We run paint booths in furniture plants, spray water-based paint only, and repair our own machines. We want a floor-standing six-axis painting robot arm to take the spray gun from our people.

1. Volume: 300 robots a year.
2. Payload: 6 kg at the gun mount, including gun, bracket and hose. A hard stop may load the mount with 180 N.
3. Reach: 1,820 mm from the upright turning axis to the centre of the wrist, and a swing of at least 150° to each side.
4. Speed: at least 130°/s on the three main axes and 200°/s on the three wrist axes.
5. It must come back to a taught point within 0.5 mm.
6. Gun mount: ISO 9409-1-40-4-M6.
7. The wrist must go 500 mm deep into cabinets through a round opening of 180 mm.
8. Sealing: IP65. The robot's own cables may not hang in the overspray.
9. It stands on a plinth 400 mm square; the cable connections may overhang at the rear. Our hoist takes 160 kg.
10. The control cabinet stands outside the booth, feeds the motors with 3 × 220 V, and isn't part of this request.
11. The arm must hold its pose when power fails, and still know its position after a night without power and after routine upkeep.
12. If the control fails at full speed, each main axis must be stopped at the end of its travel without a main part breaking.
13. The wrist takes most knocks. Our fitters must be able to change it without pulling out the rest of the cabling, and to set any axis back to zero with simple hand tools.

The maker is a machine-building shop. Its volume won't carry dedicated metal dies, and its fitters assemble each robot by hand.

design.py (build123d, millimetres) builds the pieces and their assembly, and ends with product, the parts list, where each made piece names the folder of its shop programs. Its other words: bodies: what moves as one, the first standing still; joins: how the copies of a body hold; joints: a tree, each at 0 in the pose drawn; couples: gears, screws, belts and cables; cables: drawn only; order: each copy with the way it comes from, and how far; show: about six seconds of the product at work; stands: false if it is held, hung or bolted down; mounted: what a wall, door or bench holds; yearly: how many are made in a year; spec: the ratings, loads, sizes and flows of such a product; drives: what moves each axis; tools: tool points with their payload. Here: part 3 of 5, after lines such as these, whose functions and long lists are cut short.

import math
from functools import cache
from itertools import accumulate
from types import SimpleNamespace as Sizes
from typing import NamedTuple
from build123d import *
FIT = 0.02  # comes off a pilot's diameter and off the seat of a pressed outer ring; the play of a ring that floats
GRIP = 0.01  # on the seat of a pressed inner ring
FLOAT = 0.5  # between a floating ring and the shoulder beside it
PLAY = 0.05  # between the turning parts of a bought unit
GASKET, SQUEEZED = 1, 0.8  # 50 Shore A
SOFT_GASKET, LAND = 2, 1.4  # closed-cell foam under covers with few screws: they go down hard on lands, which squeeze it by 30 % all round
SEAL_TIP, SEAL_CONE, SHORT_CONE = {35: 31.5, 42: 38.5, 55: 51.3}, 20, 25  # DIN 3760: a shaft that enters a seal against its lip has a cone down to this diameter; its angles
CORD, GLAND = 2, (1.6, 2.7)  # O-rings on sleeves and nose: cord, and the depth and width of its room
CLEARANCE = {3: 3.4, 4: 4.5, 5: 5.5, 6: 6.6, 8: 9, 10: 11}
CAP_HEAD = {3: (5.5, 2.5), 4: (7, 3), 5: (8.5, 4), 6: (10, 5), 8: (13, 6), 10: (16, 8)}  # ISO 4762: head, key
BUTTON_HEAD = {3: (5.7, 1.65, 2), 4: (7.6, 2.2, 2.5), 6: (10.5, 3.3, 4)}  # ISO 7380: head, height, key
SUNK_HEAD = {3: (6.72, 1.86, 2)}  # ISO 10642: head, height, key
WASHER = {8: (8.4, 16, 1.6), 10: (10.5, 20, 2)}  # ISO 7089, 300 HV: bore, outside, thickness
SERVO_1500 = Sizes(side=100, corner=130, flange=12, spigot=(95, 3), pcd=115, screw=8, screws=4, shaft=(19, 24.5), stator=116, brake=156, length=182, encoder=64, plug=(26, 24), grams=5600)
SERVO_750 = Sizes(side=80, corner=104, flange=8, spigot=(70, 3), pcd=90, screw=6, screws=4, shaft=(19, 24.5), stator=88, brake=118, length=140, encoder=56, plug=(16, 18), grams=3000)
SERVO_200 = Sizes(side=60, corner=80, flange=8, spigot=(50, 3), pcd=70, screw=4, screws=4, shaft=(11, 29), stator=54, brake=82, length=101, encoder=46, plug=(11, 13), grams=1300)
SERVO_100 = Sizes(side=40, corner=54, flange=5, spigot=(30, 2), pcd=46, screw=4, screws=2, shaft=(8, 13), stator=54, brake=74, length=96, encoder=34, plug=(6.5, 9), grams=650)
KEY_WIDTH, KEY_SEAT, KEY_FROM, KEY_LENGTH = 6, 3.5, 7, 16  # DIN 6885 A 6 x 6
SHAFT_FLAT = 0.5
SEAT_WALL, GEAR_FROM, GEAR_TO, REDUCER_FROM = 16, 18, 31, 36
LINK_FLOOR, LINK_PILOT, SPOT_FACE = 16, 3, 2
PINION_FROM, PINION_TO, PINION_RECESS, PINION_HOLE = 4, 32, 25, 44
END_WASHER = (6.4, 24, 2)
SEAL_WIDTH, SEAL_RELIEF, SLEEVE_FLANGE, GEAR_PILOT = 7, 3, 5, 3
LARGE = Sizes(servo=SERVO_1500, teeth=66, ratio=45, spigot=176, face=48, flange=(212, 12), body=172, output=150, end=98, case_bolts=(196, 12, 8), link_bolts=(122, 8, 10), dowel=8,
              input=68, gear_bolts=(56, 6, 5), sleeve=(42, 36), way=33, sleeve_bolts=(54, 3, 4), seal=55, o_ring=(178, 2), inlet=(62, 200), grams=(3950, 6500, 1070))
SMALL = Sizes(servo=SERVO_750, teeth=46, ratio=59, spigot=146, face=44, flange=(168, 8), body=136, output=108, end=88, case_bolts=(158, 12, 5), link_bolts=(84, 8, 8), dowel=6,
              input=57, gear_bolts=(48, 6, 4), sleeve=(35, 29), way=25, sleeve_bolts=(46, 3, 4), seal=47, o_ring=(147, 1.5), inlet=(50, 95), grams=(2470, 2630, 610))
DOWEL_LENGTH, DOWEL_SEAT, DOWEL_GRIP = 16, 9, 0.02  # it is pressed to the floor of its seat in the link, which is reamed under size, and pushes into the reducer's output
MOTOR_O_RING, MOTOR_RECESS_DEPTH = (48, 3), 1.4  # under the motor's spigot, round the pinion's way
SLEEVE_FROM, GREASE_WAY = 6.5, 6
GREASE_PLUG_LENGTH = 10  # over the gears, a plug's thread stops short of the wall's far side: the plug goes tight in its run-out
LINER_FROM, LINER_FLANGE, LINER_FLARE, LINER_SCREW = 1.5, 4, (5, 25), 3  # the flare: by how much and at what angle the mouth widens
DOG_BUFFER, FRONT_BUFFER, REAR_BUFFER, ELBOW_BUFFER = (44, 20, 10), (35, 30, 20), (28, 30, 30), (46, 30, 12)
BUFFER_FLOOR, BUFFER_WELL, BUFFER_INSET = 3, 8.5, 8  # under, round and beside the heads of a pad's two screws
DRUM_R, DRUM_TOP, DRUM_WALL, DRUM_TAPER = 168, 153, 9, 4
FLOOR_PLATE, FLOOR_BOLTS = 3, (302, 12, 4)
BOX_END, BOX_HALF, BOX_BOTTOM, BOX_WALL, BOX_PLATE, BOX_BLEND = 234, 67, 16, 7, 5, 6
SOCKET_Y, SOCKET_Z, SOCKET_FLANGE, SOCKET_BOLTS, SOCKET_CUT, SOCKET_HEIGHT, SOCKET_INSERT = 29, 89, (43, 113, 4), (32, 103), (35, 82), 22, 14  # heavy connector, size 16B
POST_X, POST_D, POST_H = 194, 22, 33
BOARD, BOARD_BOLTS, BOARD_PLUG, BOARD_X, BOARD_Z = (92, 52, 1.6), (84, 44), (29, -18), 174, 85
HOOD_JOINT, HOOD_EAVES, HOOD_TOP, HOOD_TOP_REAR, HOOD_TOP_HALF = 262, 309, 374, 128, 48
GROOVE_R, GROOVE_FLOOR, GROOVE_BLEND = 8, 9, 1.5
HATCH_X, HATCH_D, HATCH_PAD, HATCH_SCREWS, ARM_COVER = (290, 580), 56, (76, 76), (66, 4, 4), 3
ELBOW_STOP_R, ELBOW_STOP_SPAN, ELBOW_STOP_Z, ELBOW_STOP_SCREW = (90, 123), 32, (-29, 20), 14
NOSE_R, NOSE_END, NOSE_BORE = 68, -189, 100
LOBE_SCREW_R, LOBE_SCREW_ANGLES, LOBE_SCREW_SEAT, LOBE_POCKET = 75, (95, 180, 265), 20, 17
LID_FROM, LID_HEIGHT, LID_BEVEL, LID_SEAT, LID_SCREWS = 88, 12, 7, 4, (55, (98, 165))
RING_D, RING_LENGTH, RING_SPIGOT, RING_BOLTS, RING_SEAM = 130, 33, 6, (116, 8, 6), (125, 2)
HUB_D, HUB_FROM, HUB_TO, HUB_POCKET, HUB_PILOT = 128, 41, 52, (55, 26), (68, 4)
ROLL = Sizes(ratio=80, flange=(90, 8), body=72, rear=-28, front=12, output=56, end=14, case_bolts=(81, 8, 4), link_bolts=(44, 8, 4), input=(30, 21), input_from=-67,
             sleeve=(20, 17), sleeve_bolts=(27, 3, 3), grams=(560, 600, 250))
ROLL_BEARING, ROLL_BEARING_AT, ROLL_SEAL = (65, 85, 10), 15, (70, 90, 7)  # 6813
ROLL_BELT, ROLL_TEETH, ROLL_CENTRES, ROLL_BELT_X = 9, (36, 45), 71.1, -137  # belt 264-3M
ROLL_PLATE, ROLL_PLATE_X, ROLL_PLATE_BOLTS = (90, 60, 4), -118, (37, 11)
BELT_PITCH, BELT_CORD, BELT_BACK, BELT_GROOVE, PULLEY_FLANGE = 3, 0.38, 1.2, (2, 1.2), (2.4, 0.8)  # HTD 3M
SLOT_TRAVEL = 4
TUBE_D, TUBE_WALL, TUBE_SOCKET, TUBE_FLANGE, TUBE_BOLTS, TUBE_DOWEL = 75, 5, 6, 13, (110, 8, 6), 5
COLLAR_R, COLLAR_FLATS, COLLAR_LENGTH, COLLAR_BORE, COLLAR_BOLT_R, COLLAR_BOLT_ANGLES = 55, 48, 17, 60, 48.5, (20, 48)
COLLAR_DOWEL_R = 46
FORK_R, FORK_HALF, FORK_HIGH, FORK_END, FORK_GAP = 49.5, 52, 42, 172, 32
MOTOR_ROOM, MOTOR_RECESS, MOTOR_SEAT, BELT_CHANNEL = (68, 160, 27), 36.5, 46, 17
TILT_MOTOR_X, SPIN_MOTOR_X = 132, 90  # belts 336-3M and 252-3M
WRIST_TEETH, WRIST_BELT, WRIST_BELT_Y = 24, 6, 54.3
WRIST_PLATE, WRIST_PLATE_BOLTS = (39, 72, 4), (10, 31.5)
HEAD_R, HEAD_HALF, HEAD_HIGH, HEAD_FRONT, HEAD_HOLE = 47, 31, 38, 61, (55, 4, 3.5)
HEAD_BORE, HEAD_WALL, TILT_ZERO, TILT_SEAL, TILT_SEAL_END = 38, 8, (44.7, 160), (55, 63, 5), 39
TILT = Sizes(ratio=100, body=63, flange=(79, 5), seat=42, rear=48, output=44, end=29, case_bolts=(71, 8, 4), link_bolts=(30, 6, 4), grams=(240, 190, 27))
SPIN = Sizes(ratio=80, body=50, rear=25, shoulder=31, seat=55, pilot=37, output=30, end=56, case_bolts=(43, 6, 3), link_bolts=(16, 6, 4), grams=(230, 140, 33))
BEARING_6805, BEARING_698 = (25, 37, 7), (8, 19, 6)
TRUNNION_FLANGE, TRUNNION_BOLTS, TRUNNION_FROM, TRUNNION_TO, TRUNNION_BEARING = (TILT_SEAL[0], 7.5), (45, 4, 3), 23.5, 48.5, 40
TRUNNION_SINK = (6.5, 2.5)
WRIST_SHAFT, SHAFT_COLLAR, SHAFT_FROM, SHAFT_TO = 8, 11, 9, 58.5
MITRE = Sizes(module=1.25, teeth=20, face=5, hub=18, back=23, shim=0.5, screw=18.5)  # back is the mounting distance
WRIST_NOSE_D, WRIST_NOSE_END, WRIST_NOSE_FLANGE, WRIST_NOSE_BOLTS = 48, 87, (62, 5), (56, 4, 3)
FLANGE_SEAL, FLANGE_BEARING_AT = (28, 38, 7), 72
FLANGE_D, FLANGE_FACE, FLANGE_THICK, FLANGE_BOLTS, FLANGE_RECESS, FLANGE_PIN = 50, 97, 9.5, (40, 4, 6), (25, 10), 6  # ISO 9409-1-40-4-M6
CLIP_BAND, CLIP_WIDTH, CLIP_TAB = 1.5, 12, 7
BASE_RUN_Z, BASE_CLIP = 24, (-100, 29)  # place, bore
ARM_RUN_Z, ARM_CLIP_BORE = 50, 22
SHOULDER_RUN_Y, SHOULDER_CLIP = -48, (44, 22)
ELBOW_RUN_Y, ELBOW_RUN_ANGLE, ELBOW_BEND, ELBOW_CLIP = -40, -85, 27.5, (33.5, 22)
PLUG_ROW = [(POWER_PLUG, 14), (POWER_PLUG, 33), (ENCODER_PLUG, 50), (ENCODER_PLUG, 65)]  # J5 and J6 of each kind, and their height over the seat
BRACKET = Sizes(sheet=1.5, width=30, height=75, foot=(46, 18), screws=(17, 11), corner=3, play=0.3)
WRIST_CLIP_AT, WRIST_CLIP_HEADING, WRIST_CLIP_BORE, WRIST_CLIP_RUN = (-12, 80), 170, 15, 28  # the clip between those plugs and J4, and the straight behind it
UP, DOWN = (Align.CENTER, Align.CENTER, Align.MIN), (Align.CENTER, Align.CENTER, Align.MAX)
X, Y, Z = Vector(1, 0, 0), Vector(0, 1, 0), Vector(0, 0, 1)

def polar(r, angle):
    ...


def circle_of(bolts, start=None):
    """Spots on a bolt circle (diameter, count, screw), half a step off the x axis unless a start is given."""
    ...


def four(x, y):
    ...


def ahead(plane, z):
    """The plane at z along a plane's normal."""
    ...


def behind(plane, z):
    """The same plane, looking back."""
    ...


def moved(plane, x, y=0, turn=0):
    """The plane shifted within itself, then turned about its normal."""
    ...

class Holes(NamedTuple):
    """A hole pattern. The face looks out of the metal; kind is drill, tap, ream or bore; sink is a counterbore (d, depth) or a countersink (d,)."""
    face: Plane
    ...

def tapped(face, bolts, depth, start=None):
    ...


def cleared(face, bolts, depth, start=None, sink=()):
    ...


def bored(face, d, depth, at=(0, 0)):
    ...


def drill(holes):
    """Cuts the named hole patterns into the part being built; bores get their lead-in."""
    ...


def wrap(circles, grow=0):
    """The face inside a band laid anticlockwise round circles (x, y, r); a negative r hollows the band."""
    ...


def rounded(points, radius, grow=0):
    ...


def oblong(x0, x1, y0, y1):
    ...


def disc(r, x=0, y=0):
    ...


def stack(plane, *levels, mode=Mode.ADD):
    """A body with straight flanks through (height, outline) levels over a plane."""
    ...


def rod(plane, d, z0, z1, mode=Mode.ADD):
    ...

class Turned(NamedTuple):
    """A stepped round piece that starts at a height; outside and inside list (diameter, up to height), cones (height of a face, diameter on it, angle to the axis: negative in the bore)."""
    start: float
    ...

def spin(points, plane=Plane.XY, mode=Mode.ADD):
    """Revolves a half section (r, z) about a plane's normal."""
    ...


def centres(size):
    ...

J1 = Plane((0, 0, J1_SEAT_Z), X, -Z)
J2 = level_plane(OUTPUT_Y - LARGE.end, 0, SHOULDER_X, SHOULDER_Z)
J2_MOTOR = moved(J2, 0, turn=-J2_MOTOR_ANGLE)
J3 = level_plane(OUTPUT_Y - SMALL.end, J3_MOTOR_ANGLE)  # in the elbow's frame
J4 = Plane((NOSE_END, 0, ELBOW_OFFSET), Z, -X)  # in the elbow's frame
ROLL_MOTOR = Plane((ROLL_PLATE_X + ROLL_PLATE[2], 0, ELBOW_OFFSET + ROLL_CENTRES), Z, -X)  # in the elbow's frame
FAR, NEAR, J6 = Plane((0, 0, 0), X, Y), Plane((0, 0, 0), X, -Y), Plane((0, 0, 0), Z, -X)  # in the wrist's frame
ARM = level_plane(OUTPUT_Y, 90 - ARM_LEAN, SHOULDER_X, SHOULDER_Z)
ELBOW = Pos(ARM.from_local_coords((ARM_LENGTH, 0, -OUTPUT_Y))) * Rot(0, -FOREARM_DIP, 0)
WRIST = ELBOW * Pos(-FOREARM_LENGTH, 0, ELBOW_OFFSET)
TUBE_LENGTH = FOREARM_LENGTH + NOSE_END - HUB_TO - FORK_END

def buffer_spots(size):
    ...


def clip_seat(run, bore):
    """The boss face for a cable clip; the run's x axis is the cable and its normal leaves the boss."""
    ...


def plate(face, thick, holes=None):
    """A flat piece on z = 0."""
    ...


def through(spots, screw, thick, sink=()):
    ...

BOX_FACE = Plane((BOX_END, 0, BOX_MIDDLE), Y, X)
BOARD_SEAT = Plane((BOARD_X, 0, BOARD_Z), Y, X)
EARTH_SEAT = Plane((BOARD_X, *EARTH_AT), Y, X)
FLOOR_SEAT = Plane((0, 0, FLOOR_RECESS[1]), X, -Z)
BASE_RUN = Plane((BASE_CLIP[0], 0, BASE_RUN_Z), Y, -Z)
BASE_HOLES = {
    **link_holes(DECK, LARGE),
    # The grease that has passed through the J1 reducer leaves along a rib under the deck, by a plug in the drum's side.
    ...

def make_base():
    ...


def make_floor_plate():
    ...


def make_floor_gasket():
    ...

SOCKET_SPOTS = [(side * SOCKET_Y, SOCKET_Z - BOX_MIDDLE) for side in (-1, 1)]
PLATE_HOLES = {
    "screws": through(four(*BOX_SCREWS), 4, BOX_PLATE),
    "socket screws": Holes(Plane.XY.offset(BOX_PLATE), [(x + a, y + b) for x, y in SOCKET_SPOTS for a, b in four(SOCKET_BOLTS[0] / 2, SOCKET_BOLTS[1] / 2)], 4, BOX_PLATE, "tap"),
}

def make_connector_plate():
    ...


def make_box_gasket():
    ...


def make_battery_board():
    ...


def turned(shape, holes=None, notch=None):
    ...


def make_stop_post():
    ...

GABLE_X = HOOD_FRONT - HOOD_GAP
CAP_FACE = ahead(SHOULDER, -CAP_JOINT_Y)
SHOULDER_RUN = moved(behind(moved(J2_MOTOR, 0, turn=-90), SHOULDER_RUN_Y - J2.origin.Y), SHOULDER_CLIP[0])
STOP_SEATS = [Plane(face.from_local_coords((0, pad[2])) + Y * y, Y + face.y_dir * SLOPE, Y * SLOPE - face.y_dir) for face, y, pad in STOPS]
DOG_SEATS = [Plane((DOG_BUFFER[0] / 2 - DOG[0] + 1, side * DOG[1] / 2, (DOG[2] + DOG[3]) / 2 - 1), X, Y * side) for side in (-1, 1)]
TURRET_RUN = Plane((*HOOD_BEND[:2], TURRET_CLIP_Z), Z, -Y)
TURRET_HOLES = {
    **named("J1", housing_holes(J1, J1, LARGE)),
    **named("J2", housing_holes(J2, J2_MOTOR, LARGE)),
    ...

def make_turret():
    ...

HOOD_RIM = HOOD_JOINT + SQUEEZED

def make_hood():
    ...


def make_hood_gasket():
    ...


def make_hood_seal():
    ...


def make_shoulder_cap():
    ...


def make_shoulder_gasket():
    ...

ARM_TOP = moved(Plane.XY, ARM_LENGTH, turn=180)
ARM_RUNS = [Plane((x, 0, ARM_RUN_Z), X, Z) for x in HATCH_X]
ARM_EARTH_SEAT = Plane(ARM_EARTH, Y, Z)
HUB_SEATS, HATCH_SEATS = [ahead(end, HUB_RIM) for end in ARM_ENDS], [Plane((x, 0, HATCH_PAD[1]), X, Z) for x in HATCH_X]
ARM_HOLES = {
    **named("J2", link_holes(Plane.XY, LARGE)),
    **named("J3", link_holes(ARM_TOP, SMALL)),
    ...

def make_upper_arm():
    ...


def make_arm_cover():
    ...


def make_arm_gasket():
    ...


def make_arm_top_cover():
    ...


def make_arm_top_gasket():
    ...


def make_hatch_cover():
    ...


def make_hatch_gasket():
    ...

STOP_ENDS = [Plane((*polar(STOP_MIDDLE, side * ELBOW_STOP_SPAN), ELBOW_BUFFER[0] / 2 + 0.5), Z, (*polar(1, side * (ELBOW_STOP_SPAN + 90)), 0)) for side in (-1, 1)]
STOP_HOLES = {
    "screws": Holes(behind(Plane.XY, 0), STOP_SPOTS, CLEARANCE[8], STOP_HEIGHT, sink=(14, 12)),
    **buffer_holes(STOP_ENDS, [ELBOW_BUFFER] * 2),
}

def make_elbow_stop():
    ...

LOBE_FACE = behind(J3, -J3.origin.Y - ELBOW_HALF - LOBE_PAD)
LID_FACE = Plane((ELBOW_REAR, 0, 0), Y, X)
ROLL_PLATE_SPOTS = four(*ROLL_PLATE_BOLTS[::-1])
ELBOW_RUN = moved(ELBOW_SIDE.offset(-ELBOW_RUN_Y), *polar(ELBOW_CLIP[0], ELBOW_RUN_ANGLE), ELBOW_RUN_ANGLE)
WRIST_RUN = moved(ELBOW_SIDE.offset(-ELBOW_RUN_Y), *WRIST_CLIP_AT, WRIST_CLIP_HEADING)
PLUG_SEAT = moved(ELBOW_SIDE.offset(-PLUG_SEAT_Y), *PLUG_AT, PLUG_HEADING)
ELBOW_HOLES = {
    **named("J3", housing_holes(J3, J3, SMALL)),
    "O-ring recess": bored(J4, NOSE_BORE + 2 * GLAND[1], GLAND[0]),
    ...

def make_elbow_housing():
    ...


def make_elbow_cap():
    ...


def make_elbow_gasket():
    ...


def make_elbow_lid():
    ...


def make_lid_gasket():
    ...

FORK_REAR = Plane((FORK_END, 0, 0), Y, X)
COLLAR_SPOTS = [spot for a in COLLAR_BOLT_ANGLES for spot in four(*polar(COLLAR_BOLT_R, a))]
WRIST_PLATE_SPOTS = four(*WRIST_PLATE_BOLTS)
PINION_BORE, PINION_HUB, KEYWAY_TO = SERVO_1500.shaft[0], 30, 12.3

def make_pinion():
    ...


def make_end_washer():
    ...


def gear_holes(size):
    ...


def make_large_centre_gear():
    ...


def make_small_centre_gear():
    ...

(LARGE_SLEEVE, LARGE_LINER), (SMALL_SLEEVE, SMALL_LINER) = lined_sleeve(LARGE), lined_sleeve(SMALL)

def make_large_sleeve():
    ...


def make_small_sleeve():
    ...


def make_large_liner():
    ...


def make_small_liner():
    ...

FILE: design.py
# ================================================================ J4 and the tube
level, under = (lambda z: ahead(Plane.XY, z)), (lambda z: behind(Plane.XY, z))
ROLL_BEARING_END = ROLL_BEARING_AT + ROLL_BEARING[2]

RING = Turned(-RING_SPIGOT, [(NOSE_BORE - FIT, 0), RING_SEAM, (RING_D, RING_LENGTH)],
              [(ROLL.body, ROLL.front), (ROLL_BEARING[1] - 6, ROLL_BEARING_AT), (ROLL_BEARING[1] - FIT, RING_LENGTH - ROLL_SEAL[2]), (ROLL_SEAL[1], RING_LENGTH)])
RING_HOLES = {"screws": cleared(level(RING_LENGTH), RING_BOLTS, RING_LENGTH), "case screws": tapped(under(-RING_SPIGOT), ROLL.case_bolts, 10)}
HUB = Turned(ROLL.front + 0.5, [(ROLL_BEARING[0] - FIT, ROLL_BEARING_END + FLOAT), (ROLL_SEAL[0], HUB_FROM), (HUB_D, HUB_TO), (HUB_PILOT[0] - FIT, HUB_TO + HUB_PILOT[1])],
             [(ROLL.output, ROLL.end), (ROLL.sleeve[0], HUB_POCKET[1]), (HUB_POCKET[0], HUB_TO + HUB_PILOT[1])])
TUBE_DOWEL_SPOT = [polar(TUBE_BOLTS[0] / 2, 180 / TUBE_BOLTS[1])]
HUB_HOLES = {
    "output screws": cleared(under(ROLL.end), ROLL.link_bolts, HUB_POCKET[1] - ROLL.end),
    "sleeve screws": tapped(under(ROLL.end), ROLL.sleeve_bolts, HUB_POCKET[1] - ROLL.end),
    "tube screws": tapped(level(HUB_TO), TUBE_BOLTS, HUB_TO - HUB_FROM, 0),
    "dowel": Holes(level(HUB_TO), TUBE_DOWEL_SPOT, TUBE_DOWEL, 6.5, "ream"),
}
RING_NOTCH, HUB_NOTCH = (level(RING_LENGTH), HUB_D / 2 - 0.5, 8), (level(HUB_TO), HUB_D / 2 - 0.5, HUB_TO - HUB_FROM)
TUBE_FLANGE_SHAPE = Turned(0, [(HUB_D, TUBE_FLANGE)], [(TUBE_D - 2 * TUBE_WALL, TUBE_FLANGE - TUBE_SOCKET), (TUBE_D + 0.2, TUBE_FLANGE)])
TUBE_FLANGE_HOLES = {
    "pilot": bored(under(0), HUB_PILOT[0], HUB_PILOT[1] + 1),
    "screws": cleared(level(TUBE_FLANGE), TUBE_BOLTS, TUBE_FLANGE, 0, (11, 7.5)),
    "dowel": Holes(under(0), [(x, -y) for x, y in TUBE_DOWEL_SPOT], TUBE_DOWEL, 7, "ream"),
}
TUBE_CUT = TUBE_LENGTH - TUBE_FLANGE - COLLAR_LENGTH + 2 * TUBE_SOCKET
COLLAR = Turned(-HUB_PILOT[1], [(HUB_PILOT[0] - FIT, 0), (2 * COLLAR_R, COLLAR_LENGTH)], [(COLLAR_BORE, COLLAR_LENGTH - TUBE_SOCKET), (TUBE_D + 0.2, COLLAR_LENGTH)])
COLLAR_HOLES = {"screws": Holes(level(COLLAR_LENGTH), COLLAR_SPOTS, CLEARANCE[5], COLLAR_LENGTH, sink=(9.5, 6)), "dowel": Holes(under(0), [(COLLAR_DOWEL_R, 0)], TUBE_DOWEL, 7, "ream")}


@cache
def make_nose_ring():
    return turned(RING, RING_HOLES, RING_NOTCH)


@cache
def make_roll_hub():
    return turned(HUB, HUB_HOLES, HUB_NOTCH)


@cache
def make_tube_flange():
    return turned(TUBE_FLANGE_SHAPE, TUBE_FLANGE_HOLES)


@cache
def make_forearm_tube():
    with BuildPart() as tube:
        with BuildSketch():
            Circle(TUBE_D / 2)
            Circle(TUBE_D / 2 - TUBE_WALL, mode=Mode.SUBTRACT)
        extrude(amount=TUBE_CUT)
    return tube.part


@cache
def make_tube_collar():
    with BuildPart() as collar:
        spin(COLLAR.points())
        Box(4 * COLLAR_R, 2 * COLLAR_FLATS, 4 * COLLAR_LENGTH, mode=Mode.INTERSECT)
        drill(COLLAR_HOLES)
    return collar.part


def motor_spots(servo):
    return circle_of((servo.pcd, servo.screws), 45)


def motor_plate_holes(servo, thick):
    return {"motor screws": Holes(level(thick), [(-y, x) for x, y in motor_spots(servo)], servo.screw, thick, "tap")}


def motor_plate(servo, length, width, thick, corner, spots, screw):
    """A plate whose slots let the motor slide along x to tension its belt."""
    with BuildPart() as part:
        with BuildSketch():
            RectangleRounded(length, width, corner)
            Circle(servo.spigot[0] / 2 + 0.15, mode=Mode.SUBTRACT)
            with Locations(*spots):
                SlotCenterToCenter(SLOT_TRAVEL, CLEARANCE[screw], mode=Mode.SUBTRACT)
        extrude(amount=thick)
        drill(motor_plate_holes(servo, thick))
    return part.part


@cache
def make_roll_motor_plate():
    return motor_plate(SERVO_200, ROLL_PLATE[1], ROLL_PLATE[0], ROLL_PLATE[2], 10, ROLL_PLATE_SPOTS, 5)


@cache
def make_wrist_motor_plate():
    return motor_plate(SERVO_100, *WRIST_PLATE, 3, WRIST_PLATE_SPOTS, 4)


# ================================================================ turned pieces of the wrist
INNER_BEARING_END, OUTER_BEARING_AT = TRUNNION_FROM + BEARING_698[2], TRUNNION_TO - BEARING_698[2]
# The 698 beside the gear locates the cross shaft: its outer ring is bonded against the land, which takes the teeth's thrust. The other's outer ring floats.
TRUNNION = Turned(TRUNNION_FROM, [(HEAD_BORE - FIT, HEAD_HALF), (TRUNNION_FLANGE[0], HEAD_HALF + TRUNNION_FLANGE[1]), (BEARING_6805[0] + 3, TRUNNION_BEARING), (BEARING_6805[0] + GRIP, TRUNNION_TO)],
                  [(BEARING_698[1] + FIT, INNER_BEARING_END), (BEARING_698[1] - 3, OUTER_BEARING_AT - FLOAT), (BEARING_698[1] + FIT, TRUNNION_TO)], [(HEAD_HALF, SEAL_TIP[TILT_SEAL[0]], SHORT_CONE)])
TRUNNION_HOLES = {"screws": cleared(level(HEAD_HALF + TRUNNION_FLANGE[1]), TRUNNION_BOLTS, TRUNNION_FLANGE[1], sink=TRUNNION_SINK)}
CAP_FLANGE_END = TILT.seat + TILT.flange[1]
BEARING_CAP = Turned(TILT.seat - 3, [(TILT.body - FIT, TILT.seat), (TILT.flange[0], CAP_FLANGE_END), (BEARING_6805[1] + 9, CAP_FLANGE_END + 2)],
                     [(BEARING_6805[1] + FIT, TRUNNION_BEARING + BEARING_6805[2] + FLOAT), (BEARING_6805[1] - 4, CAP_FLANGE_END + 2)])
BEARING_CAP_HOLES = {"screws": cleared(level(CAP_FLANGE_END), TILT.case_bolts, TILT.flange[1])}
CROSS_SHAFT = Turned(SHAFT_FROM, [(WRIST_SHAFT, INNER_BEARING_END), (SHAFT_COLLAR, OUTER_BEARING_AT), (WRIST_SHAFT, SHAFT_TO)])
SHAFT_FLATS = [(SHAFT_FROM, MITRE.back - 1), (TRUNNION_TO + 2, SHAFT_TO)]
FLANGE_BEARING_END = FLANGE_BEARING_AT + BEARING_6805[2]
WRIST_NOSE = Turned(SPIN.seat, [(SPIN.body - FIT, HEAD_FRONT), (WRIST_NOSE_FLANGE[0], HEAD_FRONT + WRIST_NOSE_FLANGE[1]), (WRIST_NOSE_D, WRIST_NOSE_END)],
                    [(SPIN.pilot, SPIN.seat + 3), (BEARING_6805[1] - 4, FLANGE_BEARING_AT), (BEARING_6805[1] - FIT, WRIST_NOSE_END - FLANGE_SEAL[2]), (FLANGE_SEAL[1], WRIST_NOSE_END)])
WRIST_NOSE_HOLES = {"screws": cleared(level(HEAD_FRONT + WRIST_NOSE_FLANGE[1]), WRIST_NOSE_BOLTS, WRIST_NOSE_FLANGE[1]), "case screws": tapped(under(SPIN.seat), SPIN.case_bolts, 7, 0)}
FLANGE_FLOOR = FLANGE_FACE - FLANGE_RECESS[1]
TOOL_FLANGE = Turned(SPIN.end, [(BEARING_6805[0] - FIT, FLANGE_BEARING_END + FLOAT), (FLANGE_SEAL[0], FLANGE_FACE - FLANGE_THICK), (FLANGE_D, FLANGE_FACE)], [(0, FLANGE_FLOOR), (FLANGE_RECESS[0], FLANGE_FACE)])
TOOL_FLANGE_HOLES = {
    "output screws": cleared(under(SPIN.end), SPIN.link_bolts, FLANGE_FLOOR - SPIN.end),
    "tool screws": tapped(level(FLANGE_FACE), FLANGE_BOLTS, FLANGE_THICK),
    "tool pin": Holes(level(FLANGE_FACE), [(FLANGE_BOLTS[0] / 2, 0)], FLANGE_PIN, FLANGE_THICK, "ream"),
}
NOSE_NOTCH, FLANGE_NOTCH = (level(WRIST_NOSE_END), WRIST_NOSE_D / 2 - 0.2, 6), (level(FLANGE_FACE), WRIST_NOSE_D / 2 - 0.2, FLANGE_THICK)


def flat(d, z0, z1):
    """A flat for a set screw, on the +x side of a shaft."""
    with Locations((d / 2 - SHAFT_FLAT, 0, z0)):
        Box(2 * SHAFT_FLAT, d, z1 - z0, align=(Align.MIN, Align.CENTER, Align.MIN), mode=Mode.SUBTRACT)


@cache
def make_trunnion():
    return turned(TRUNNION, TRUNNION_HOLES)


@cache
def make_bearing_cap():
    return turned(BEARING_CAP, BEARING_CAP_HOLES)


@cache
def make_cross_shaft():
    with BuildPart() as shaft:
        spin(CROSS_SHAFT.points())
        for z0, z1 in SHAFT_FLATS:
            flat(WRIST_SHAFT, z0, z1)
    return shaft.part


@cache
def make_wrist_nose():
    return turned(WRIST_NOSE, WRIST_NOSE_HOLES, NOSE_NOTCH)


@cache
def make_tool_flange():
    return turned(TOOL_FLANGE, TOOL_FLANGE_HOLES, FLANGE_NOTCH)


# ================================================================ bought parts
def key_socket(key, z, depth):
    extrude(level(z) * Face(Wire.make_polygon([polar(key / math.sqrt(3), 60 * k) for k in range(6)])), -depth, mode=Mode.SUBTRACT)


def shank(d, length, top=0):
    tip = min(0.12 * d, 0.6)
    return [(0, -length), (d / 2 - tip, -length), (d / 2, tip - length), (d / 2, top)]


@cache
def cap_screw(d, length):
    head, key = CAP_HEAD[d]
    with BuildPart() as screw:
        spin([*shank(d, length), (head / 2, 0), (head / 2, 0.9 * d), (head / 2 - 0.1 * d, d), (0, d)])
        key_socket(key, d, 0.55 * d)
    return screw.part


@cache
def button_screw(d, length):
    head, height, key = BUTTON_HEAD[d]
    with BuildPart() as screw:
        spin([*shank(d, length), (head / 2, 0), (head / 2, 0.15 * height), (0.45 * head, 0.45 * height), (0.34 * head, 0.8 * height), (0.24 * head, height), (0, height)])
        key_socket(key, height, 0.6 * height)
    return screw.part


@cache
def sunk_screw(d, length):
    head, height, key = SUNK_HEAD[d]
    with BuildPart() as screw:
        spin([*shank(d, length, -height), (head / 2, 0), (0, 0)])
        key_socket(key, 0, 1.3)
    return screw.part


@cache
def set_screw(d, length):
    with BuildPart() as screw:
        spin([*shank(d, length), (0, 0)])
        key_socket(d / 2, 0, 0.39 * length)
    return screw.part


@cache
def dowel(d, length):
    return turned(Turned(0, [(d, length)]))


@cache
def o_ring(bore, cord):
    return Part() + Solid.make_torus((bore + cord) / 2, cord / 2)


@cache
def lip_seal(shaft, outside, width):
    """Its lip stands 0.15 into the shaft. The open side, on z = 0, faces the grease."""
    with BuildPart() as seal:
        spin([(shaft / 2 - 0.15, 2.5), (shaft / 2 + 1, 1), (shaft / 2 + 2, 1), (shaft / 2 + 2, width - 1.5), (outside / 2 - 1.5, width - 1.5), (outside / 2 - 1.5, 0),
              (outside / 2, 0), (outside / 2, width), (shaft / 2 + 0.6, width), (shaft / 2 - 0.15, 3.2)])
    return seal.part


@cache
def bearing(bore, outside, width):
    """Inner and outer ring; the balls and shields are drawn with the outer."""
    race = bore + 0.32 * (outside - bore)
    with BuildPart() as inner:
        spin(Turned(0, [(race, width)], [(bore, width)]).points(0.3))
    with BuildPart() as outer:
        spin(Turned(0, [(outside, width)], [(race + 2 * PLAY, width)]).points(0.3))
    return inner.part, outer.part


@cache
def parallel_key():
    with BuildPart() as key:
        with BuildSketch(Plane((PINION_BORE / 2 - KEY_SEAT, 0, KEY_FROM + KEY_LENGTH / 2), Z, X)):
            SlotOverall(KEY_LENGTH, KEY_WIDTH)
        extrude(amount=KEY_WIDTH)
    return key.part


@cache
def washer(d):
    bore, outside, thick = WASHER[d]
    return plate(disc(outside / 2) - disc(bore / 2), thick)


@cache
def buffer(size):
    length, width, thick = size
    with BuildPart() as pad:
        Box(length, width, thick, align=UP)
        fillet(pad.edges().filter_by(Axis.Z), 2)
        drill({"screws": through(buffer_spots(size), 4, thick, (BUFFER_WELL, thick - BUFFER_FLOOR))})
    return pad.part


@cache
def wrist_plug(size):
    """A keyed crimp plug, latched in its socket, along x. The socket's collar and its two barbs hold it in the bracket's window."""
    (width, height, length), half = size, BRACKET.sheet / 2
    with BuildPart() as plug:
        Box(length, width - 2, height - 2)
        with Locations((-length / 2, 0, 0)):
            Box(0.7 * length, width, height, align=(Align.MIN, Align.CENTER, Align.CENTER))
        with Locations((-half, 0, 0)):
            Box(1.5, width + 4, height, align=(Align.MAX, Align.CENTER, Align.CENTER))
        with BuildSketch():
            Polygon((half, width / 2), (half + 3, width / 2), (half, width / 2 + 0.6), align=None)
            mirror(about=Plane.XZ)
        extrude(amount=height / 4, both=True)
    return plug.part


def plugs(servo):
    """Middle and size of a servo's power plug and encoder plug; both stand on its -x side."""
    high, wide = servo.plug
    beside = -wide / 2 - 5 if servo.side > 60 else 0
    power = Vector(-(servo.side + high) / 2, beside, wide / 2 + 4 - servo.stator), Vector(high, wide, wide)
    reach = servo.side / 2 + min(high, 12)
    encoder = Vector(2 - (reach + servo.encoder / 2) / 2, 0, -(servo.brake + servo.length) / 2), Vector(reach - servo.encoder / 2 + 4, min(wide, 14), min(wide, 14))
    return power, encoder


SERVO_END_SCREW = {"end screw": Holes(level(SERVO_1500.shaft[1]), [(0, 0)], 6, 16, "tap")}


def servo_parts(servo):
    """Stator housing, rotor, brake and encoder, with the flange face on z = 0."""
    d, length = servo.shaft
    magnets, gap = 0.48 * servo.side, 0.5
    with BuildSketch() as outline:
        Rectangle(servo.side, servo.side)
        Rectangle(*[servo.pcd - CAP_HEAD[servo.screw][0] - 2] * 2, rotation=45, mode=Mode.INTERSECT)
    octagon = outline.face()
    power, encoder = plugs(servo)
    journal = d + 5 if servo.side > 60 else d
    with BuildPart() as stator:
        with BuildSketch():
            Rectangle(servo.side, servo.side)
            Circle(servo.corner / 2, mode=Mode.INTERSECT)
        extrude(amount=-servo.flange)
        extrude(octagon, -servo.stator)
        spin(Turned(-1, [(servo.spigot[0] - FIT, servo.spigot[1])]).points())
        with Locations(power[0] + X * 1):
            Box(power[1].X + 2, power[1].Y, power[1].Z)
        spin(Turned(-servo.stator, [(d + 2 * PLAY, 8 - servo.stator), (magnets + 2 * gap, -servo.flange - 4), (journal + 2 * PLAY, servo.spigot[1])]).points(0), mode=Mode.SUBTRACT)
        drill({"screws": Holes(level(0), motor_spots(servo), CLEARANCE[servo.screw], servo.flange)})
    brake_disc = -(servo.stator + servo.brake) / 2
    with BuildPart() as rotor:
        spin(Turned(4 - servo.length, [(0.6 * servo.encoder, 6 - servo.length), (d, brake_disc - 2), (0.7 * servo.side, brake_disc + 2), (d, 8.2 - servo.stator), (magnets, -servo.flange - 4.2),
                                       *([(journal, PINION_FROM)] if journal > d else []), (d, length)]).points(0.3))
        if journal > d:
            add(parallel_key(), mode=Mode.SUBTRACT)
            drill(SERVO_END_SCREW)
        else:
            flat(d, servo.spigot[1] + 2, length)
    with BuildPart() as brake:
        extrude(level(-servo.stator) * octagon, servo.stator - servo.brake)
        spin(Turned(-servo.brake, [(d + 2 * gap, brake_disc - 2.3), (0.7 * servo.side + 2 * gap, brake_disc + 2.3), (d + 2 * gap, -servo.stator)]).points(0), mode=Mode.SUBTRACT)
    with BuildPart() as cap:
        spin(Turned(-servo.length, [(servo.encoder, -servo.brake)]).points(2))
        with Locations(encoder[0]):
            Box(*encoder[1])
        spin(Turned(3 - servo.length, [(0.6 * servo.encoder + 2, 7 - servo.length), (d + 2 * gap, -servo.brake)]).points(0), mode=Mode.SUBTRACT)
    return Sizes(stator=stator.part, rotor=rotor.part, brake=brake.part, encoder=cap.part)


def cycloidal_threads(size):
    return ({"link screws": tapped(level(size.end), size.link_bolts, 1.8 * size.link_bolts[2])},
            {"gear screws": tapped(under(GEAR_TO - GEAR_PILOT), size.gear_bolts, 10)})


def cycloidal_parts(size):
    """Case, output carrier and hollow input of a cycloidal reducer; discs, needles and main bearings lie inside the carrier's outline."""
    flange_end, carrier, crank, bore = size.face + size.flange[1], size.output + 8, size.input + 10, size.sleeve[0]
    link, gear = cycloidal_threads(size)
    cord = size.o_ring[1]
    with BuildPart() as case:
        spin(Turned(REDUCER_FROM, [(size.spigot - FIT, size.face), (size.flange[0], flange_end), (size.body, size.end - 5)],
                    [(size.input + 2 * PLAY, REDUCER_FROM + 6), (carrier + 2 * PLAY, size.end - 13), (size.output + 2 * PLAY, size.end - 5)]).points())
        spin(Turned(size.face, [(size.o_ring[0] + 2.7 * cord, size.face + 0.8 * cord)], [(size.o_ring[0], size.face + 0.8 * cord)]).points(0), mode=Mode.SUBTRACT)
        drill({"screws": cleared(level(flange_end), size.case_bolts, size.flange[1]), "grease ways": Holes(under(REDUCER_FROM), circle_of(size.link_bolts), GREASE_WAY, 6)})
    output = turned(Turned(REDUCER_FROM + 6.2, [(carrier, size.end - 13.2), (size.output - FIT, size.end)],
                           [(crank + 2 * PLAY, size.end - 21.8), (bore + 0.1, size.end - GLAND[1]), (bore - 0.1 + 2 * GLAND[0], size.end)]),
                    {**link, "dowel": Holes(level(size.end), [(size.link_bolts[0] / 2, 0)], size.dowel, DOWEL_LENGTH / 2, "ream"),
                     "grease way": Holes(level(size.end), [(0, -size.link_bolts[0] / 2)], GREASE_WAY, size.end - REDUCER_FROM)})
    hollow = turned(Turned(GEAR_TO - GEAR_PILOT, [(size.input - FIT, REDUCER_FROM + 6.2), (crank, size.end - 22)], [(bore + 2, size.end - 22)]), gear)
    return Sizes(case=case.part, output=output, input=hollow)


ROLL_THREADS = {"link screws": tapped(level(ROLL.end), ROLL.link_bolts, 10)}
TILT_THREADS = {"link screws": tapped(under(TILT.end), TILT.link_bolts, 10)}
SPIN_THREADS = {"link screws": tapped(level(SPIN.end), SPIN.link_bolts, 11)}


def roll_parts():
    """Hollow strain-wave unit: case with the circular spline, output with the flexspline and crossed-roller bearing, wave generator."""
    flange = -RING_SPIGOT - ROLL.flange[1]
    case = turned(Turned(ROLL.rear, [(ROLL.body, flange), (ROLL.flange[0], -RING_SPIGOT), (ROLL.body - FIT, ROLL.front)],
                         [(ROLL.input[0] + 2 * PLAY, ROLL.rear + 6), (ROLL.output + 8 + 2 * PLAY, ROLL.front - 6), (ROLL.output + 2 * PLAY, ROLL.front)]),
                  {"screws": cleared(under(flange), ROLL.case_bolts, ROLL.flange[1])})
    output = turned(Turned(ROLL.rear + 6.2, [(ROLL.output + 8, ROLL.front - 6.2), (ROLL.output - FIT, ROLL.end)], [(ROLL.input[0] + 6 + 2 * PLAY, 2.2), (ROLL.sleeve[0] + 0.1, ROLL.end)]), ROLL_THREADS)
    with BuildPart() as wave:
        spin(Turned(ROLL.input_from, [(ROLL.input[0], ROLL.rear + 6.2), (ROLL.input[0] + 6, 2)], [(ROLL.input[1], 2)]).points())
        flat(ROLL.input[0], ROLL.input_from, ROLL.input_from + 12)
    return Sizes(case=case, output=output, input=wave.part)


def tilt_parts():
    """Flat strain-wave unit; the ring of its crossed-roller bearing stands out of the case as the seal's track."""
    track, tip, mouth = TILT_SEAL[0], HEAD_HALF + 0.1, TILT_SEAL_END + 0.5
    case = turned(Turned(mouth, [(TILT.body - FIT, TILT.seat), (TILT.flange[0], CAP_FLANGE_END), (TILT.output + 6, TILT.rear)],
                         [(track + 2 * PLAY, mouth + 2), (track + 2 + 2 * PLAY, TILT.seat + 2), (WRIST_SHAFT + 2 * PLAY, TILT.rear)]), BEARING_CAP_HOLES)
    output = turned(Turned(TILT.end, [(TILT.output - FIT, tip), (track, mouth + 2.2), (track + 2, TILT.seat + 1.8)], [(0, TILT.end + 6), (20 + 2 * PLAY, TILT.seat + 1.8)],
                           [(tip, SEAL_TIP[track], SHORT_CONE)]), TILT_THREADS)
    with BuildPart() as wave:
        spin(Turned(TILT.end + 6.2, [(20, TILT.seat + 1.8), (WRIST_SHAFT, SHAFT_TO)]).points())
        flat(WRIST_SHAFT, *SHAFT_FLATS[1])
    return Sizes(case=case, output=output, input=wave.part)


def spin_parts():
    inside = SPIN.shoulder + 2
    case = turned(Turned(SPIN.rear, [(SPIN.output + 4, SPIN.shoulder), (SPIN.body - FIT, SPIN.seat), (SPIN.pilot - FIT, SPIN.seat + 2)],
                         [(SHAFT_COLLAR + 2 * PLAY, inside), (SPIN.output + 6 + 2 * PLAY, SPIN.seat - 3), (SPIN.output + 2 * PLAY, SPIN.seat + 2)]),
                  {"screws": cleared(under(SPIN.shoulder), SPIN.case_bolts, SPIN.seat - SPIN.shoulder, 0)})
    output = turned(Turned(inside + 0.2, [(SPIN.output + 6, SPIN.seat - 3.2), (SPIN.output, SPIN.end + 2)], [(20 + 2 * PLAY, inside + 10), (0, SPIN.end), (BEARING_6805[0], SPIN.end + 2)]), SPIN_THREADS)
    with BuildPart() as wave:
        spin(Turned(SHAFT_FROM, [(WRIST_SHAFT, MITRE.back + MITRE.shim), (SHAFT_COLLAR, inside + 0.2), (20, inside + 9.8)]).points())
        flat(WRIST_SHAFT, *SHAFT_FLATS[0])
    return Sizes(case=case, output=output, input=wave.part)


def pulley_r(teeth):
    return teeth * BELT_PITCH / math.tau - BELT_CORD


def radial_screw(bore, outside, z, d):
    return {"set screw": Holes(Plane((outside / 2, 0, z), Z, X), [(0, 0)], d, (outside - bore) / 2 + 0.5, "tap")}


WRIST_PULLEY_SCREW = radial_screw(WRIST_SHAFT, 2 * pulley_r(WRIST_TEETH), 0, 3)
ROLL_HUB_AT = -ROLL_BELT / 2 - 1.5 - 4
ROLL_PULLEYS = [(ROLL_TEETH[0], SERVO_200.shaft[0], SERVO_200.shaft[0] + 11), (ROLL_TEETH[1], ROLL.input[0], ROLL.input[0] + 9)]  # teeth, bore, hub
ROLL_PULLEY_SCREWS = [radial_screw(bore, hub, ROLL_HUB_AT, 4) for _, bore, hub in ROLL_PULLEYS]
MITRE_SCREW = radial_screw(WRIST_SHAFT, MITRE.hub, MITRE.screw, 4)


def pulley(teeth, bore, hub, belt, hub_end, screw, flanged):
    """An HTD 3M pulley, with the belt's middle on z = 0. The motor's has flanges that guide the belt; the driven one has none, so that the belt slides on."""
    r, half = pulley_r(teeth), belt / 2 + 0.5
    with BuildPart() as wheel:
        with BuildSketch():
            Circle(r)
            with PolarLocations(r - BELT_GROOVE[1] + BELT_GROOVE[0] / 2, teeth):
                Circle(BELT_GROOVE[0] / 2, mode=Mode.SUBTRACT)
        extrude(amount=half, both=True)
        for side in (-1, 1) * flanged:
            rod(Plane.XY, 2 * (r + PULLEY_FLANGE[0]), side * half, side * (half + PULLEY_FLANGE[1]))
        rod(Plane.XY, hub, hub_end, -half)
        rod(Plane.XY, bore, hub_end, 2 * half, Mode.SUBTRACT)
        drill(screw)
    return wheel.part


def belt(teeth, distance, width):
    """A toothed belt, drawn by its back alone"""
    wheels = [(0, 0, pulley_r(teeth[0])), (distance, 0, pulley_r(teeth[1]))]
    with BuildPart() as band:
        extrude(wrap(wheels, BELT_BACK) - wrap(wheels), width / 2, both=True)
    return band.part


def mitre_gear():
    """The apex of its pitch cone is the origin."""
    pitch, m = MITRE.module * MITRE.teeth / 2, MITRE.module
    toe, root2 = 2 * pitch - MITRE.face * math.sqrt(2), math.sqrt(2)
    flank = [(-1.25, 0.93), (-0.6, 0.9), (0, 0.72), (0.5, 0.52), (1, 0.28)]  # height and half thickness, in modules
    rays = [polar((pitch + h * m / root2) / (pitch - h * m / root2), 360 * k / MITRE.teeth + side * math.degrees(w * m / (pitch + h * m / root2)))
            for k in range(MITRE.teeth) for side in (-1, 1) for h, w in flank[::-side]]
    with BuildPart() as gear:
        stack(Plane.XY, *[(z, Face(Wire.make_polygon([(x * z, y * z) for x, y in rays]))) for z in (0.55 * pitch, 1.2 * pitch)])
        spin([(0, 0.8 * pitch), (toe - 0.8 * pitch, 0.8 * pitch), (toe - 0.6 * pitch, 0.6 * pitch), (1.15 * pitch, 0.85 * pitch), (0.85 * pitch, 1.15 * pitch), (0, 1.15 * pitch)], mode=Mode.INTERSECT)
        spin(Turned(1.1 * pitch, [(MITRE.hub, MITRE.back)]).points(0.3))
        rod(Plane.XY, WRIST_SHAFT, 0, MITRE.back, Mode.SUBTRACT)
        drill(MITRE_SCREW)
    return gear.part


@cache
def mitre_shim():
    """It lies between a mitre gear and its shoulder, and is chosen on the bench so that the gear's back stands within 0.05 of its mounting distance."""
    return plate(disc(SHAFT_COLLAR / 2) - disc(WRIST_SHAFT / 2 + PLAY), MITRE.shim)


@cache
def cable_clip(bore):
    """A cushioned P-clip on its seat; the cable runs along x."""
    r = bore / 2 + CLIP_BAND
    with BuildPart() as clip:
        with BuildSketch(Plane((0, 0, 0), Y, X)):
            with Locations((-r - CLIP_TAB, r)):
                Circle(r)
            with Locations((-r - CLIP_TAB, 0)):
                Rectangle(r + CLIP_TAB + 6, CLIP_BAND, align=Align.MIN)
            with Locations((-r - CLIP_TAB, r)):
                Circle(bore / 2, mode=Mode.SUBTRACT)
        extrude(amount=CLIP_WIDTH / 2, both=True)
        drill({"screw": through([(0, 0)], 4, CLIP_BAND)})
    return clip.part


def socket():
    """Bulkhead housing with its insert and two locking levers, on the plate's face."""
    wide, long, thick = SOCKET_FLANGE
    hood = SOCKET_CUT[1] + 11
    with BuildPart() as housing:
        extrude(rounded(oblong(-wide / 2, wide / 2, -long / 2, long / 2), 4), thick)
        extrude(rounded(oblong(-wide / 2 + 0.5, wide / 2 - 0.5, -hood / 2, hood / 2), 4), SOCKET_HEIGHT - 6)
        for end in (-1, 1):
            lever = [(32, 6), (41, 6), (43, 16), (52, 20), (52, 26), (48, 28), (44, 27.5), (47, 24), (35, 19)]
            for side in (-1, 1):
                extrude(Face(Wire.make_polygon([(side * (wide / 2 - 1), end * y, z) for y, z in lever])), 3, dir=X * side)
            rod(Plane((0, end * 45.5, 20), Y, X), 3.5, -wide / 2, wide / 2)
        insert = rounded(oblong(-SOCKET_CUT[0] / 2, SOCKET_CUT[0] / 2, -SOCKET_CUT[1] / 2, SOCKET_CUT[1] / 2), 2.5, -0.5)
        extrude(insert, -BOX_PLATE - SOCKET_INSERT)
        extrude(level(SOCKET_HEIGHT - 10) * insert, 4, mode=Mode.SUBTRACT)
        with Locations(level(SOCKET_HEIGHT - 10).location), GridLocations(7, 7.5, 4, 10):
            Cylinder(1.5, 6, align=DOWN, mode=Mode.SUBTRACT)
        drill({"screws": through(four(SOCKET_BOLTS[0] / 2, SOCKET_BOLTS[1] / 2), 4, thick)})
    return housing.part


def ring_terminal():
    with BuildPart() as lug:
        extrude(wrap([(0, 0, 5), (0, 12, 2.5)]), 1)
        rod(Plane((0, 9, 2.5), X, Y), 5, 0, 8)
        drill({"screw": through([(0, 0)], 5, 1)})
    return lug.part


# ================================================================ places
def within(frame, plane):
    return Plane(frame * plane.location)


def on(frame, holes, lift=0):
    """The places of the screws of a hole pattern."""
    return [(frame.location if isinstance(frame, Plane) else frame) * place for place in holes.places(lift)]


HERE = Location()
AXES = [J1, J2, within(ELBOW, J3)]
SIZES = [LARGE, LARGE, SMALL]
MOTORS = [moved(plane, centres(size)) for plane, size in zip((J1, J2_MOTOR, AXES[2]), SIZES)]
GEARS = [moved(plane, 0, turn=180 / size.teeth) for plane, size in zip((J1, J2_MOTOR, AXES[2]), SIZES)]
OUTPUTS = [J1, ahead(ARM, -LARGE.end), ahead(within(ARM.location, ARM_TOP), -SMALL.end)]
ROLL_AXIS, TILT_AXIS, NEAR_AXIS, SPIN_AXIS = within(ELBOW, J4), within(WRIST, FAR), within(WRIST, NEAR), within(WRIST, J6)
SERVOS = [SERVO_1500, SERVO_1500, SERVO_750, SERVO_200, SERVO_100, SERVO_100]
HOSTS = ("turret", "turret", "elbow", "elbow", "forearm", "forearm")
WRIST_PLATES = [moved(ahead(TILT_AXIS, MOTOR_SEAT), TILT_MOTOR_X), moved(ahead(NEAR_AXIS, MOTOR_SEAT), SPIN_MOTOR_X)]
MOTORS += [within(ELBOW, ROLL_MOTOR), *(moved(seat, 0, turn=90 * side) for seat, side in zip(WRIST_PLATES, (1, -1)))]
ROLL_WHEELS = [ahead(MOTORS[3], ROLL_MOTOR.origin.X - ROLL_BELT_X), ahead(ROLL_AXIS, NOSE_END - ROLL_BELT_X)]
WRIST_WHEELS = [ahead(MOTORS[4], WRIST_BELT_Y - MOTOR_SEAT), ahead(TILT_AXIS, WRIST_BELT_Y), ahead(MOTORS[5], WRIST_BELT_Y - MOTOR_SEAT), ahead(NEAR_AXIS, WRIST_BELT_Y)]
MITRES = [NEAR_AXIS, moved(SPIN_AXIS, 0, turn=180 / MITRE.teeth)]
CONNECTOR_PLATE = ahead(BOX_FACE, LAND)
SOCKETS = [moved(ahead(CONNECTOR_PLATE, BOX_PLATE), *spot) for spot in SOCKET_SPOTS]
ELBOW_STOP = ahead(within(ARM.location, ARM_TOP), ELBOW_STOP_Z[0])
ELBOW_SEATS = [within(ELBOW_STOP.location, end) for end in STOP_ENDS]
BUFFERS = [[(f"Dog buffer-{n + 1}", seat, DOG_BUFFER) for n, seat in enumerate(DOG_SEATS)], [("Front buffer-1", STOP_SEATS[0], FRONT_BUFFER), ("Rear buffer-1", STOP_SEATS[1], REAR_BUFFER)],
           [(f"Elbow buffer-{n + 1}", seat, ELBOW_BUFFER) for n, seat in enumerate(ELBOW_SEATS)]]

ARM_HUB_SEATS, ARM_HATCHES = ([within(ARM.location, seat) for seat in seats] for seats in (HUB_SEATS, HATCH_SEATS))
COLLAR_AT = within(WRIST, FORK_REAR)
LOBE_AT, LID_AT = within(ELBOW, LOBE_FACE), within(ELBOW, LID_FACE)
CHEEKS = [ahead(side, FORK_HALF) for side in (TILT_AXIS, NEAR_AXIS)]
CLIPS = [clip_seat(BASE_RUN, BASE_CLIP[1]), clip_seat(TURRET_RUN, BASE_CLIP[1]), clip_seat(SHOULDER_RUN, SHOULDER_CLIP[1]), *(within(ARM.location, clip_seat(run, ARM_CLIP_BORE)) for run in ARM_RUNS),
         within(ELBOW, clip_seat(WRIST_RUN, WRIST_CLIP_BORE)), within(ELBOW, clip_seat(ELBOW_RUN, ELBOW_CLIP[1]))]
PLUG_BRACKET = within(ELBOW, PLUG_SEAT)
WRIST_PLUGS = [ahead(PLUG_BRACKET, z) for _, z in PLUG_ROW]
EARTHS = [EARTH_SEAT, within(ARM.location, ARM_EARTH_SEAT)]
GASKET_SUNK, SOFT_SUNK = (SQUEEZED - GASKET) / 2, (LAND - SOFT_GASKET) / 2


def set_on_flat(plane, shaft, z, length):
    return plane.location * Plane((shaft / 2 - SHAFT_FLAT + length, 0, z), Z, X).location


if __name__ == "__main__":
    large, small, roll, tilt, wrist = cycloidal_parts(LARGE), cycloidal_parts(SMALL), roll_parts(), tilt_parts(), spin_parts()
    m1500, m750, m200, m100 = (servo_parts(servo) for servo in (SERVO_1500, SERVO_750, SERVO_200, SERVO_100))
    roll_pulleys = [pulley(*size, ROLL_BELT, ROLL_HUB_AT - 4, screw, flanged) for size, screw, flanged in zip(ROLL_PULLEYS, ROLL_PULLEY_SCREWS, (True, False))]
    wrist_pulley, plain_pulley = (pulley(WRIST_TEETH, WRIST_SHAFT, SHAFT_COLLAR, WRIST_BELT, TRUNNION_TO - WRIST_BELT_Y, WRIST_PULLEY_SCREW, flanged) for flanged in (True, False))
    mitre, heavy_socket = mitre_gear(), socket()
    at = lambda plane, z=0: ahead(plane, z).location
    motor_screws = lambda k: on(MOTORS[k], Holes(under(0), [(x, -y) for x, y in motor_spots(SERVOS[k])], 0, 0), SERVOS[k].flange)
    large_output = lambda lift: on(HERE, BASE_HOLES["output screws"], lift - SPOT_FACE) + on(ARM, ARM_HOLES["J2 output screws"], lift - SPOT_FACE)
    small_output = lambda lift: on(ARM, ARM_HOLES["J3 output screws"], lift - SPOT_FACE)
    assembly = Compound(children=[
        HERE * make_base(),  # Base-1
        at(FLOOR_SEAT, GASKET_SUNK) * make_floor_gasket(),  # Floor gasket-1
        at(FLOOR_SEAT, SQUEEZED) * make_floor_plate(),  # Floor plate-1
        *[p * button_screw(4, 10) for p in on(HERE, BASE_HOLES["floor screws"], SQUEEZED + FLOOR_PLATE)],  # Floor screw
        at(BOX_FACE, SOFT_SUNK) * make_box_gasket(),  # Box gasket-1
        at(CONNECTOR_PLATE) * make_connector_plate(),  # Connector plate-1
        *[p * button_screw(4, 12) for p in on(HERE, BASE_HOLES["plate screws"], BOX_PLATE)],  # Connector plate screw
        at(SOCKETS[0]) * heavy_socket,  # Power socket-1
        at(SOCKETS[1]) * heavy_socket,  # Encoder socket-1
        *[p * cap_screw(4, 8) for p in on(CONNECTOR_PLATE, PLATE_HOLES["socket screws"], SOCKET_FLANGE[2])],  # Socket screw
        at(BOARD_SEAT) * make_battery_board(),  # Battery board-1
        *[p * cap_screw(3, 8) for p in on(HERE, BASE_HOLES["board screws"], BOARD[2])],  # Board screw
        *[at(seat) * ring_terminal() for seat in EARTHS],  # Earth terminal
        *[at(seat, 1) * cap_screw(5, 8) for seat in EARTHS],  # Earth screw
        Pos(POST_X, 0, DRUM_TOP) * make_stop_post(),  # Stop post-1
        HERE * make_turret(),  # Turret-1
        Pos(0, 0, HOOD_JOINT + GASKET_SUNK) * make_hood_gasket(),  # Hood gasket-1
        Plane((GABLE_X, 0, 0), Y, X).location * make_hood_seal(),  # Hood seal-1
        Pos(0, 0, HOOD_RIM) * make_hood(),  # Hood-1
        *[p * cap_screw(5, 20) for p in on(HERE, TURRET_HOLES["hood screws"], SQUEEZED + GROOVE_FLOOR)],  # Hood screw
        at(CAP_FACE, GASKET_SUNK) * make_shoulder_gasket(),  # Shoulder gasket-1
        at(CAP_FACE, SQUEEZED) * make_shoulder_cap(),  # Shoulder cap-1
        *[p * cap_screw(5, 20) for p in on(HERE, TURRET_HOLES["cap screws"], SQUEEZED + GROOVE_FLOOR)],  # Shoulder cap screw
        *[at(seat) * buffer(DOG_BUFFER) for seat in DOG_SEATS],  # Dog buffer
        at(STOP_SEATS[0]) * buffer(FRONT_BUFFER),  # Front buffer-1
        at(STOP_SEATS[1]) * buffer(REAR_BUFFER),  # Rear buffer-1
        *[at(seat) * buffer(ELBOW_BUFFER) for seat in ELBOW_SEATS],  # Elbow buffer
        *[at(moved(seat, *spot), BUFFER_FLOOR) * button_screw(4, 10) for pair in BUFFERS for _, seat, size in pair for spot in buffer_spots(size)],  # Buffer screw
        *[at(AXES[k]) * large.case for k in (0, 1)],  # Large reducer case
        *[at(OUTPUTS[k]) * large.output for k in (0, 1)],  # Large reducer output
        *[at(GEARS[k]) * large.input for k in (0, 1)],  # Large reducer input
        *[at(AXES[k], LARGE.face + 0.4 * LARGE.o_ring[1]) * o_ring(*LARGE.o_ring) for k in (0, 1)],  # Large O-ring
        *[p * cap_screw(8, 30) for j in ("J1", "J2") for p in on(HERE, TURRET_HOLES[f"{j} case screws"], LARGE.flange[1])],  # Large case screw
        *[p * washer(10) for p in large_output(0)],  # Large output washer
        *[p * cap_screw(10, 30) for p in large_output(WASHER[10][2])],  # Large output screw
        *[p * dowel(LARGE.dowel, DOWEL_LENGTH) for p in on(HERE, BASE_HOLES["dowel"], -DOWEL_SEAT) + on(ARM, ARM_HOLES["J2 dowel"], -DOWEL_SEAT)],  # Large dowel
        *[at(GEARS[k]) * make_large_centre_gear() for k in (0, 1)],  # Large centre gear
        *[p * cap_screw(5, 12) for k in (0, 1) for p in on(GEARS[k], gear_holes(LARGE)["screws"], -5.5)],  # Large gear screw
        *[at(behind(AXES[k], SEAT_WALL)) * lip_seal(LARGE.sleeve[0], LARGE.seal, SEAL_WIDTH) for k in (0, 1)],  # Large sleeve seal
        *[at(OUTPUTS[k]) * make_large_sleeve() for k in (0, 1)],  # Large sleeve
        *[at(OUTPUTS[k], LARGE.end - GLAND[1] / 2) * o_ring(LARGE.sleeve[0] - 0.5, CORD) for k in (0, 1)],  # Large sleeve O-ring
        *[at(MOTORS[k]) * m1500.stator for k in (0, 1)],  # Servo 1500 W stator
        *[at(MOTORS[k]) * m1500.rotor for k in (0, 1)],  # Servo 1500 W rotor
        *[at(MOTORS[k]) * m1500.brake for k in (0, 1)],  # Servo 1500 W brake
        *[at(MOTORS[k]) * m1500.encoder for k in (0, 1)],  # Servo 1500 W encoder
        *[p * cap_screw(8, 25) for k in (0, 1) for p in motor_screws(k)],  # Large motor screw
        at(AXES[2]) * small.case,  # Small reducer case-1
        at(OUTPUTS[2]) * small.output,  # Small reducer output-1
        at(GEARS[2]) * small.input,  # Small reducer input-1
        at(AXES[2], SMALL.face + 0.4 * SMALL.o_ring[1]) * o_ring(*SMALL.o_ring),  # Small O-ring-1
        *[p * cap_screw(5, 20) for p in on(ELBOW, ELBOW_HOLES["J3 case screws"], SMALL.flange[1])],  # Small case screw
        *[p * washer(8) for p in small_output(0)],  # Small output washer
        *[p * cap_screw(8, 30) for p in small_output(WASHER[8][2])],  # Small output screw
        on(ARM, ARM_HOLES["J3 dowel"], -DOWEL_SEAT)[0] * dowel(SMALL.dowel, DOWEL_LENGTH),  # Small dowel-1
        at(GEARS[2]) * make_small_centre_gear(),  # Small centre gear-1
        *[p * cap_screw(4, 12) for p in on(GEARS[2], gear_holes(SMALL)["screws"], -4.5)],  # Small gear screw
        at(behind(AXES[2], SEAT_WALL)) * lip_seal(SMALL.sleeve[0], SMALL.seal, SEAL_WIDTH),  # Small sleeve seal-1
        at(OUTPUTS[2]) * make_small_sleeve(),  # Small sleeve-1
        at(OUTPUTS[2], SMALL.end - GLAND[1] / 2) * o_ring(SMALL.sleeve[0] - 0.5, CORD),  # Small sleeve O-ring-1
        at(MOTORS[2]) * m750.stator,  # Servo 750 W stator-1
        at(MOTORS[2]) * m750.rotor,  # Servo 750 W rotor-1
        at(MOTORS[2]) * m750.brake,  # Servo 750 W brake-1
        at(MOTORS[2]) * m750.encoder,  # Servo 750 W encoder-1
        *[p * cap_screw(6, 20) for p in motor_screws(2)],  # Small motor screw
        *[at(MOTORS[k], SERVOS[k].spigot[1] + (1 + MOTOR_RECESS_DEPTH) / 2) * o_ring(*MOTOR_O_RING) for k in range(3)],  # Motor O-ring
        *[at(MOTORS[k]) * parallel_key() for k in range(3)],  # Key
        *[at(MOTORS[k]) * make_pinion() for k in range(3)],  # Pinion
        *[at(MOTORS[k], PINION_RECESS) * make_end_washer() for k in range(3)],  # End washer
        *[at(MOTORS[k], PINION_RECESS + END_WASHER[2]) * button_screw(6, 16) for k in range(3)],  # End screw
        *[p * cap_screw(4, 12) for plane, shape in zip(OUTPUTS, (LARGE_SLEEVE, LARGE_SLEEVE, SMALL_SLEEVE)) for p in on(plane, shape[1]["screws"])],  # Sleeve screw
        *[at(OUTPUTS[k]) * make_large_liner() for k in (0, 1)],  # Large liner
        at(OUTPUTS[2]) * make_small_liner(),  # Small liner-1
        *[p * cap_screw(LINER_SCREW, 8) for plane, shape in zip(OUTPUTS, (LARGE_LINER, LARGE_LINER, SMALL_LINER)) for p in on(plane, shape[1]["screws"])],  # Liner screw
        *[p * set_screw(8, GREASE_PLUG_LENGTH) for p in on(HERE, TURRET_HOLES["J1 grease inlet"]) + on(HERE, TURRET_HOLES["J2 grease inlet"]) + on(ELBOW, ELBOW_HOLES["J3 grease inlet"])],  # Grease plug
        *[p * set_screw(8, 10) for p in on(HERE, BASE_HOLES["grease outlet"], -1) + on(ARM, ARM_HOLES["J2 grease outlet"], -2) + on(ARM, ARM_HOLES["J3 grease outlet"], -2)],  # Outlet plug
        at(ARM) * make_upper_arm(),  # Upper arm-1
        at(ARM_HUB_SEATS[0], GASKET_SUNK) * make_arm_gasket(),  # Arm gasket-1
        at(ARM_HUB_SEATS[0], SQUEEZED) * make_arm_cover(),  # Arm cover-1
        at(ARM_HUB_SEATS[1], GASKET_SUNK) * make_arm_top_gasket(),  # Arm top gasket-1
        at(ARM_HUB_SEATS[1], SQUEEZED) * make_arm_top_cover(),  # Arm top cover-1
        *[at(seat, GASKET_SUNK) * make_hatch_gasket() for seat in ARM_HATCHES],  # Hatch gasket
        *[at(seat, SQUEEZED) * make_hatch_cover() for seat in ARM_HATCHES],  # Hatch cover
        *[p * button_screw(4, 12) for name in ("J2 cover", "J3 cover", "hatch 1", "hatch 2") for p in on(ARM, ARM_HOLES[f"{name} screws"], SQUEEZED + ARM_COVER)],  # Arm cover screw
        at(ELBOW_STOP) * make_elbow_stop(),  # Elbow stop-1
        *[p * cap_screw(8, 50) for p in on(ELBOW_STOP, STOP_HOLES["screws"], -STOP_HOLES["screws"].sink[1])],  # Stop screw
        ELBOW * make_elbow_housing(),  # Elbow housing-1
        at(LOBE_AT, SOFT_SUNK) * make_elbow_gasket(),  # Elbow gasket-1
        at(LOBE_AT, LAND) * make_elbow_cap(),  # Elbow cap-1
        *[p * cap_screw(5, 30) for p in on(ELBOW, ELBOW_HOLES["cap screws"], LAND + LOBE_SCREW_SEAT)],  # Elbow cap screw
        at(LID_AT, GASKET_SUNK) * make_lid_gasket(),  # Lid gasket-1
        at(LID_AT, SQUEEZED) * make_elbow_lid(),  # Elbow lid-1
        *[p * cap_screw(4, 12) for p in on(ELBOW, ELBOW_HOLES["lid screws"], SQUEEZED + LID_SEAT)],  # Lid screw
        at(MOTORS[3]) * m200.stator,  # Servo 200 W stator-1
        at(MOTORS[3]) * m200.rotor,  # Servo 200 W rotor-1
        at(MOTORS[3]) * m200.brake,  # Servo 200 W brake-1
        at(MOTORS[3]) * m200.encoder,  # Servo 200 W encoder-1
        at(MOTORS[3]) * make_roll_motor_plate(),  # Roll motor plate-1
        *[p * cap_screw(4, 12) for p in motor_screws(3)],  # Roll motor screw
        *[p * cap_screw(5, 14) for p in on(ELBOW, ELBOW_HOLES["plate screws"], ROLL_PLATE[2])],  # Roll plate screw
        at(ROLL_WHEELS[0]) * roll_pulleys[0],  # Roll motor pulley-1
        at(ROLL_WHEELS[1]) * roll_pulleys[1],  # Roll reducer pulley-1
